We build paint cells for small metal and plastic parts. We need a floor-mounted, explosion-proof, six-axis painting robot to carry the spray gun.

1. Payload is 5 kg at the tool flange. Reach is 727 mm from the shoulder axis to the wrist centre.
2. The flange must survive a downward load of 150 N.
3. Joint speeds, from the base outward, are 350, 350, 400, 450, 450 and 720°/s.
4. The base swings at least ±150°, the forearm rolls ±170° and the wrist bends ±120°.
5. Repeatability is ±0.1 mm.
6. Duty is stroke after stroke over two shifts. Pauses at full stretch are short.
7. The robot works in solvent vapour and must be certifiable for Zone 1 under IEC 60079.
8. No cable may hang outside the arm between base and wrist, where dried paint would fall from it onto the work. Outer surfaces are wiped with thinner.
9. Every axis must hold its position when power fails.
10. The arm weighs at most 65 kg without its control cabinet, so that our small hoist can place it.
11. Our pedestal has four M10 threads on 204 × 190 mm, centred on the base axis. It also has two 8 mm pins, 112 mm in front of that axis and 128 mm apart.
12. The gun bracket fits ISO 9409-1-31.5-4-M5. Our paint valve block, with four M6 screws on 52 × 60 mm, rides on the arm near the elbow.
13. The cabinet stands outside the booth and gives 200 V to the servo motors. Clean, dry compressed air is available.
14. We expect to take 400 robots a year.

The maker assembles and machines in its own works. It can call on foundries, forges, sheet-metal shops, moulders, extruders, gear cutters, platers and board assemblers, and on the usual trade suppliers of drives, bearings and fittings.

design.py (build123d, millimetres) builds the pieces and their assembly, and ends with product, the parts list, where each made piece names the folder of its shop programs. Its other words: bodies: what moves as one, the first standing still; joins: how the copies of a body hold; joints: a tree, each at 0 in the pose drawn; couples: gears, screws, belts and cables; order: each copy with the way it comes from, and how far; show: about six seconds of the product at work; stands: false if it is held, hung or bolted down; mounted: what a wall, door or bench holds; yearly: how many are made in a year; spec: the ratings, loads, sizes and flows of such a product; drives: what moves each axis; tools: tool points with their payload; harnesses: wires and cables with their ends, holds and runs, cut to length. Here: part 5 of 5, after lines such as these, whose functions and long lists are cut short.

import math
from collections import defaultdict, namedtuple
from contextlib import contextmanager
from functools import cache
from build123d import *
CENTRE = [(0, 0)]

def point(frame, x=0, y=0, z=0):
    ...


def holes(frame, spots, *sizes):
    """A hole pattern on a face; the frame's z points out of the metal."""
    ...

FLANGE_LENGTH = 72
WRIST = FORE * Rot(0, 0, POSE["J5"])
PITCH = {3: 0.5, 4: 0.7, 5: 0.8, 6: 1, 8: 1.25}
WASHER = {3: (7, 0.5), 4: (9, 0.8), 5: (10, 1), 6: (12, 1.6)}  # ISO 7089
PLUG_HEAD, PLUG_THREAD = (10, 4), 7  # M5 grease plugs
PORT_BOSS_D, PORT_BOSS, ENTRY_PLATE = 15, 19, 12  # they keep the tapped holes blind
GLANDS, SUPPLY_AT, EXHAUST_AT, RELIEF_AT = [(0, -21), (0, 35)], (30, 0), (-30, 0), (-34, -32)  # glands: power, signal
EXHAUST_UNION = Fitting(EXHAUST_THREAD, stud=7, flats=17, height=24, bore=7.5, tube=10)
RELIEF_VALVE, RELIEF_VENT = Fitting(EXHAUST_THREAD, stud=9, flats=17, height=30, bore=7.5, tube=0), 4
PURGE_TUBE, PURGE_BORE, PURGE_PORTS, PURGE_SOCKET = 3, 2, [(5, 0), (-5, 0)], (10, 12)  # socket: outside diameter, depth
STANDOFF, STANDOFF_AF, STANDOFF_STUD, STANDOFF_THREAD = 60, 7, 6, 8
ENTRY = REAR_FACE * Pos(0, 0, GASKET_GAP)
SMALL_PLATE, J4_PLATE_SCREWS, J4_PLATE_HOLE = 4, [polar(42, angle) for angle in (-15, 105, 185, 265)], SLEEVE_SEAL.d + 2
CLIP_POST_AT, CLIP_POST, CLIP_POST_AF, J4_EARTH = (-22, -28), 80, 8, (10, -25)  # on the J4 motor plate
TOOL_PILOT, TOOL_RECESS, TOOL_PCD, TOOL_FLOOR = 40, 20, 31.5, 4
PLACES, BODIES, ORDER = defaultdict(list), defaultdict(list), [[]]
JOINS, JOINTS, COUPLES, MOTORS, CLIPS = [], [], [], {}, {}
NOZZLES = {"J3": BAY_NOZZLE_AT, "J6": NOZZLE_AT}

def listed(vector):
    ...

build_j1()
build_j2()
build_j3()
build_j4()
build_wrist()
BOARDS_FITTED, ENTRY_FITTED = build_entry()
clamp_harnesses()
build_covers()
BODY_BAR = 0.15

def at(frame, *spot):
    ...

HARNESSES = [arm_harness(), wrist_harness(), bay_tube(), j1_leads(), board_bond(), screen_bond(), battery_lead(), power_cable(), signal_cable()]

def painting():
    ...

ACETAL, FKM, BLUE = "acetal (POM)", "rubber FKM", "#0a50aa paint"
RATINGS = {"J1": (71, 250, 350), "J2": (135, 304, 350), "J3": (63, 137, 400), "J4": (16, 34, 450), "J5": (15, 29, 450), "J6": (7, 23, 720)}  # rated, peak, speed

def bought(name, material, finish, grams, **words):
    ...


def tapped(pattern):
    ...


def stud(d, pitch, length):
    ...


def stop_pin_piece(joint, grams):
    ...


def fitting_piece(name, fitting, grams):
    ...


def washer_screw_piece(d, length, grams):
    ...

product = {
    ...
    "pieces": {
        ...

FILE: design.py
        "Relief valve": fitting_piece("spring-loaded relief valve G1/4 with sealing ring, opens at 0.1 bar, 100 l/min at 0.15 bar, fkm seat", RELIEF_VALVE, 45),
        "Purge nozzle": bought("miniature push-in fitting M5 for 3 mm tube", "brass", "nickel", 5, threads=stud(5, PITCH[5], SMALL_PLATE)),

        "Battery": bought("intrinsically safe encoder backup battery, Ex ia, lithium 3.6 V 2.7 Ah, potted with its fuse and 100 ohm limiting resistor, with lead", "ABS", "black plastic", 40),
        "Standoff": bought("male-female hexagon standoff M4 x 60 + 6, 7 across flats, brass", "brass", "nickel", 21,
                           threads=stud(4, PITCH[4], STANDOFF_STUD) + tapped(holes(Pos(0, 0, STANDOFF), CENTRE, 4, STANDOFF_THREAD))),
        "Clip post": bought("male-female hexagon standoff M5 x 80 + 6, 8 across flats, steel", "steel", "zinc steel", 34,
                            threads=stud(5, PITCH[5], STANDOFF_STUD) + tapped(holes(Pos(0, 0, CLIP_POST), CENTRE, 5, STANDOFF_THREAD))),
        "Grease plug": bought("screw plug M5 with sealing face", "aluminium 6061", "#c0281e paint", 1, threads=stud(5, PITCH[5], PLUG_THREAD)),
        "Outlet plug": bought("screw plug M5 with sealing face", "aluminium 6061", BLUE, 1, threads=stud(5, PITCH[5], PLUG_THREAD)),
        "Key": bought("parallel key DIN6885 A 5 x 5 x 20, steel C45", "steel C45", "steel", 3.7),
        "Shim": bought("bearing spacer ring 8 x 10.5 x 1", "steel C45", "steel", 0.3),
        "Wrist shim": bought("shim ring 37 x 47 x 0.5, steel, DIN 988", "steel", "steel", 2.6),
        "Arm snap ring": bought("flat-wire bore circlip SB 78, 1.5 x 2.3, groove 79.2 x 1.6", "spring steel", "blackened steel", 6.3, flexible=True),
        "Dowel 3": {"bought": "ISO2338 3x8"},
        "Dowel 4": {"bought": "ISO2338 4x12"},
        "J2 stop pin": stop_pin_piece("J2", 56),
        "J3 stop pin": stop_pin_piece("J3", 32),
        "Screw M3x8": {"bought": "ISO4762 M3x8"},
        "Screw M3x10": {"bought": "ISO4762 M3x10"},
        "Screw M3x12": {"bought": "ISO4762 M3x12"},
        "Screw M3x16": {"bought": "ISO4762 M3x16"},
        "Screw M3x20": {"bought": "ISO4762 M3x20", "finish": BLUE},
        "Screw M4x6": {"bought": "ISO4762 M4x6"},
        "Screw M4x8": {"bought": "ISO4762 M4x8"},
        "Screw M4x10": {"bought": "ISO4762 M4x10"},
        "Screw M4x12": {"bought": "ISO4762 M4x12"},
        "Screw M4x14": {"bought": "ISO4762 M4x14"},
        "Screw M4x16": {"bought": "ISO4762 M4x16"},
        "Screw M5x12": {"bought": "ISO4762 M5x12"},
        "Screw M5x14": {"bought": "ISO4762 M5x14"},
        "Screw M5x16": {"bought": "ISO4762 M5x16"},
        "Screw M5x20": {"bought": "ISO4762 M5x20"},
        "Cover screw M4x14": {"bought": "ISO4762 M4x14", "finish": BLUE},
        "Cover screw M4x16": {"bought": "ISO4762 M4x16", "finish": BLUE},
        "Cover screw M5x14": {"bought": "ISO4762 M5x14", "finish": BLUE},
        "Cover screw M5x20": {"bought": "ISO4762 M5x20", "finish": BLUE},
        "Washer screw M3x16": washer_screw_piece(3, 16, 1.3),
        "Washer screw M4x14": washer_screw_piece(4, 14, 2.8),
        "Washer screw M4x25": washer_screw_piece(4, 25, 3.7),
        "Washer screw M5x8": washer_screw_piece(5, 8, 3.4),
        "Washer screw M5x10": washer_screw_piece(5, 10, 3.7),
        "Washer screw M5x14": washer_screw_piece(5, 14, 4.3),
        "Washer screw M5x20": washer_screw_piece(5, 20, 5.2),
        "Washer screw M5x30": washer_screw_piece(5, 30, 6.6),
        "Earth screw": bought("earthing screw M6 x 16 with captive serrated lock washer, stainless", "stainless steel", "stainless steel", 7, threads=stud(6, PITCH[6], 16 - WASHER[6][1])),
        "Button screw M4x10": {"bought": "ISO7380 M4x10", "finish": BLUE},
        "Button screw M5x12": {"bought": "ISO7380 M5x12", "finish": "stainless steel"},
        "Button screw M6x16": {"bought": "ISO7380 M6x16", "finish": "stainless steel"},
        "Button screw M6x20": {"bought": "ISO7380 M6x20", "finish": "stainless steel"},
        "Jack screw": {"bought": "ISO4017 M8x20", "finish": BLUE},
        "Lock nut": {"bought": "ISO4035 M8", "finish": BLUE},
        "Set screw": {"bought": "ISO4026 M4x4"},
    },
    "bodies": dict(BODIES),
    "joins": JOINS,
    "joints": JOINTS,
    "couples": COUPLES,
    "drives": [{"joint": joint, "by": [MOTORS[joint][2], MOTORS[joint][5]], "rated": rated, "peak": peak, "speed": speed, "brake": True, **({"with": "J5"} if joint == "J6" else {})}
               for joint, (rated, peak, speed) in RATINGS.items()],
    "tools": [{"on": "Tool flange-1", "at": listed(point(WRIST, FLANGE_LENGTH)), "payload_kg": 5}],
    "harnesses": HARNESSES,
    "order": ORDER[0],
    "show": painting(),
    "stands": False,
    "mounted": ["Base-1"],  # by four M10 bolts and two pins, which belong to the booth
    "spec": {"grams": 57000, "mates": [["Tool flange-1", f"PCD {TOOL_PCD}"]],
             "flows": [{"of": "air", "bar": BODY_BAR, "in": at(MOTORS[joint][1], *spot), "out": at(ENTRY, *EXHAUST_AT, ENTRY_PLATE + EXHAUST_UNION.height - 2), "bore": PURGE_BORE}
                       for joint, spot in NOZZLES.items()],  # the purge air, from each nozzle back through the body
             "loads": [{"on": "Tool flange-1", "newtons": 150, "way": [0, 0, -1]}]},  # the payload at 3 g
}
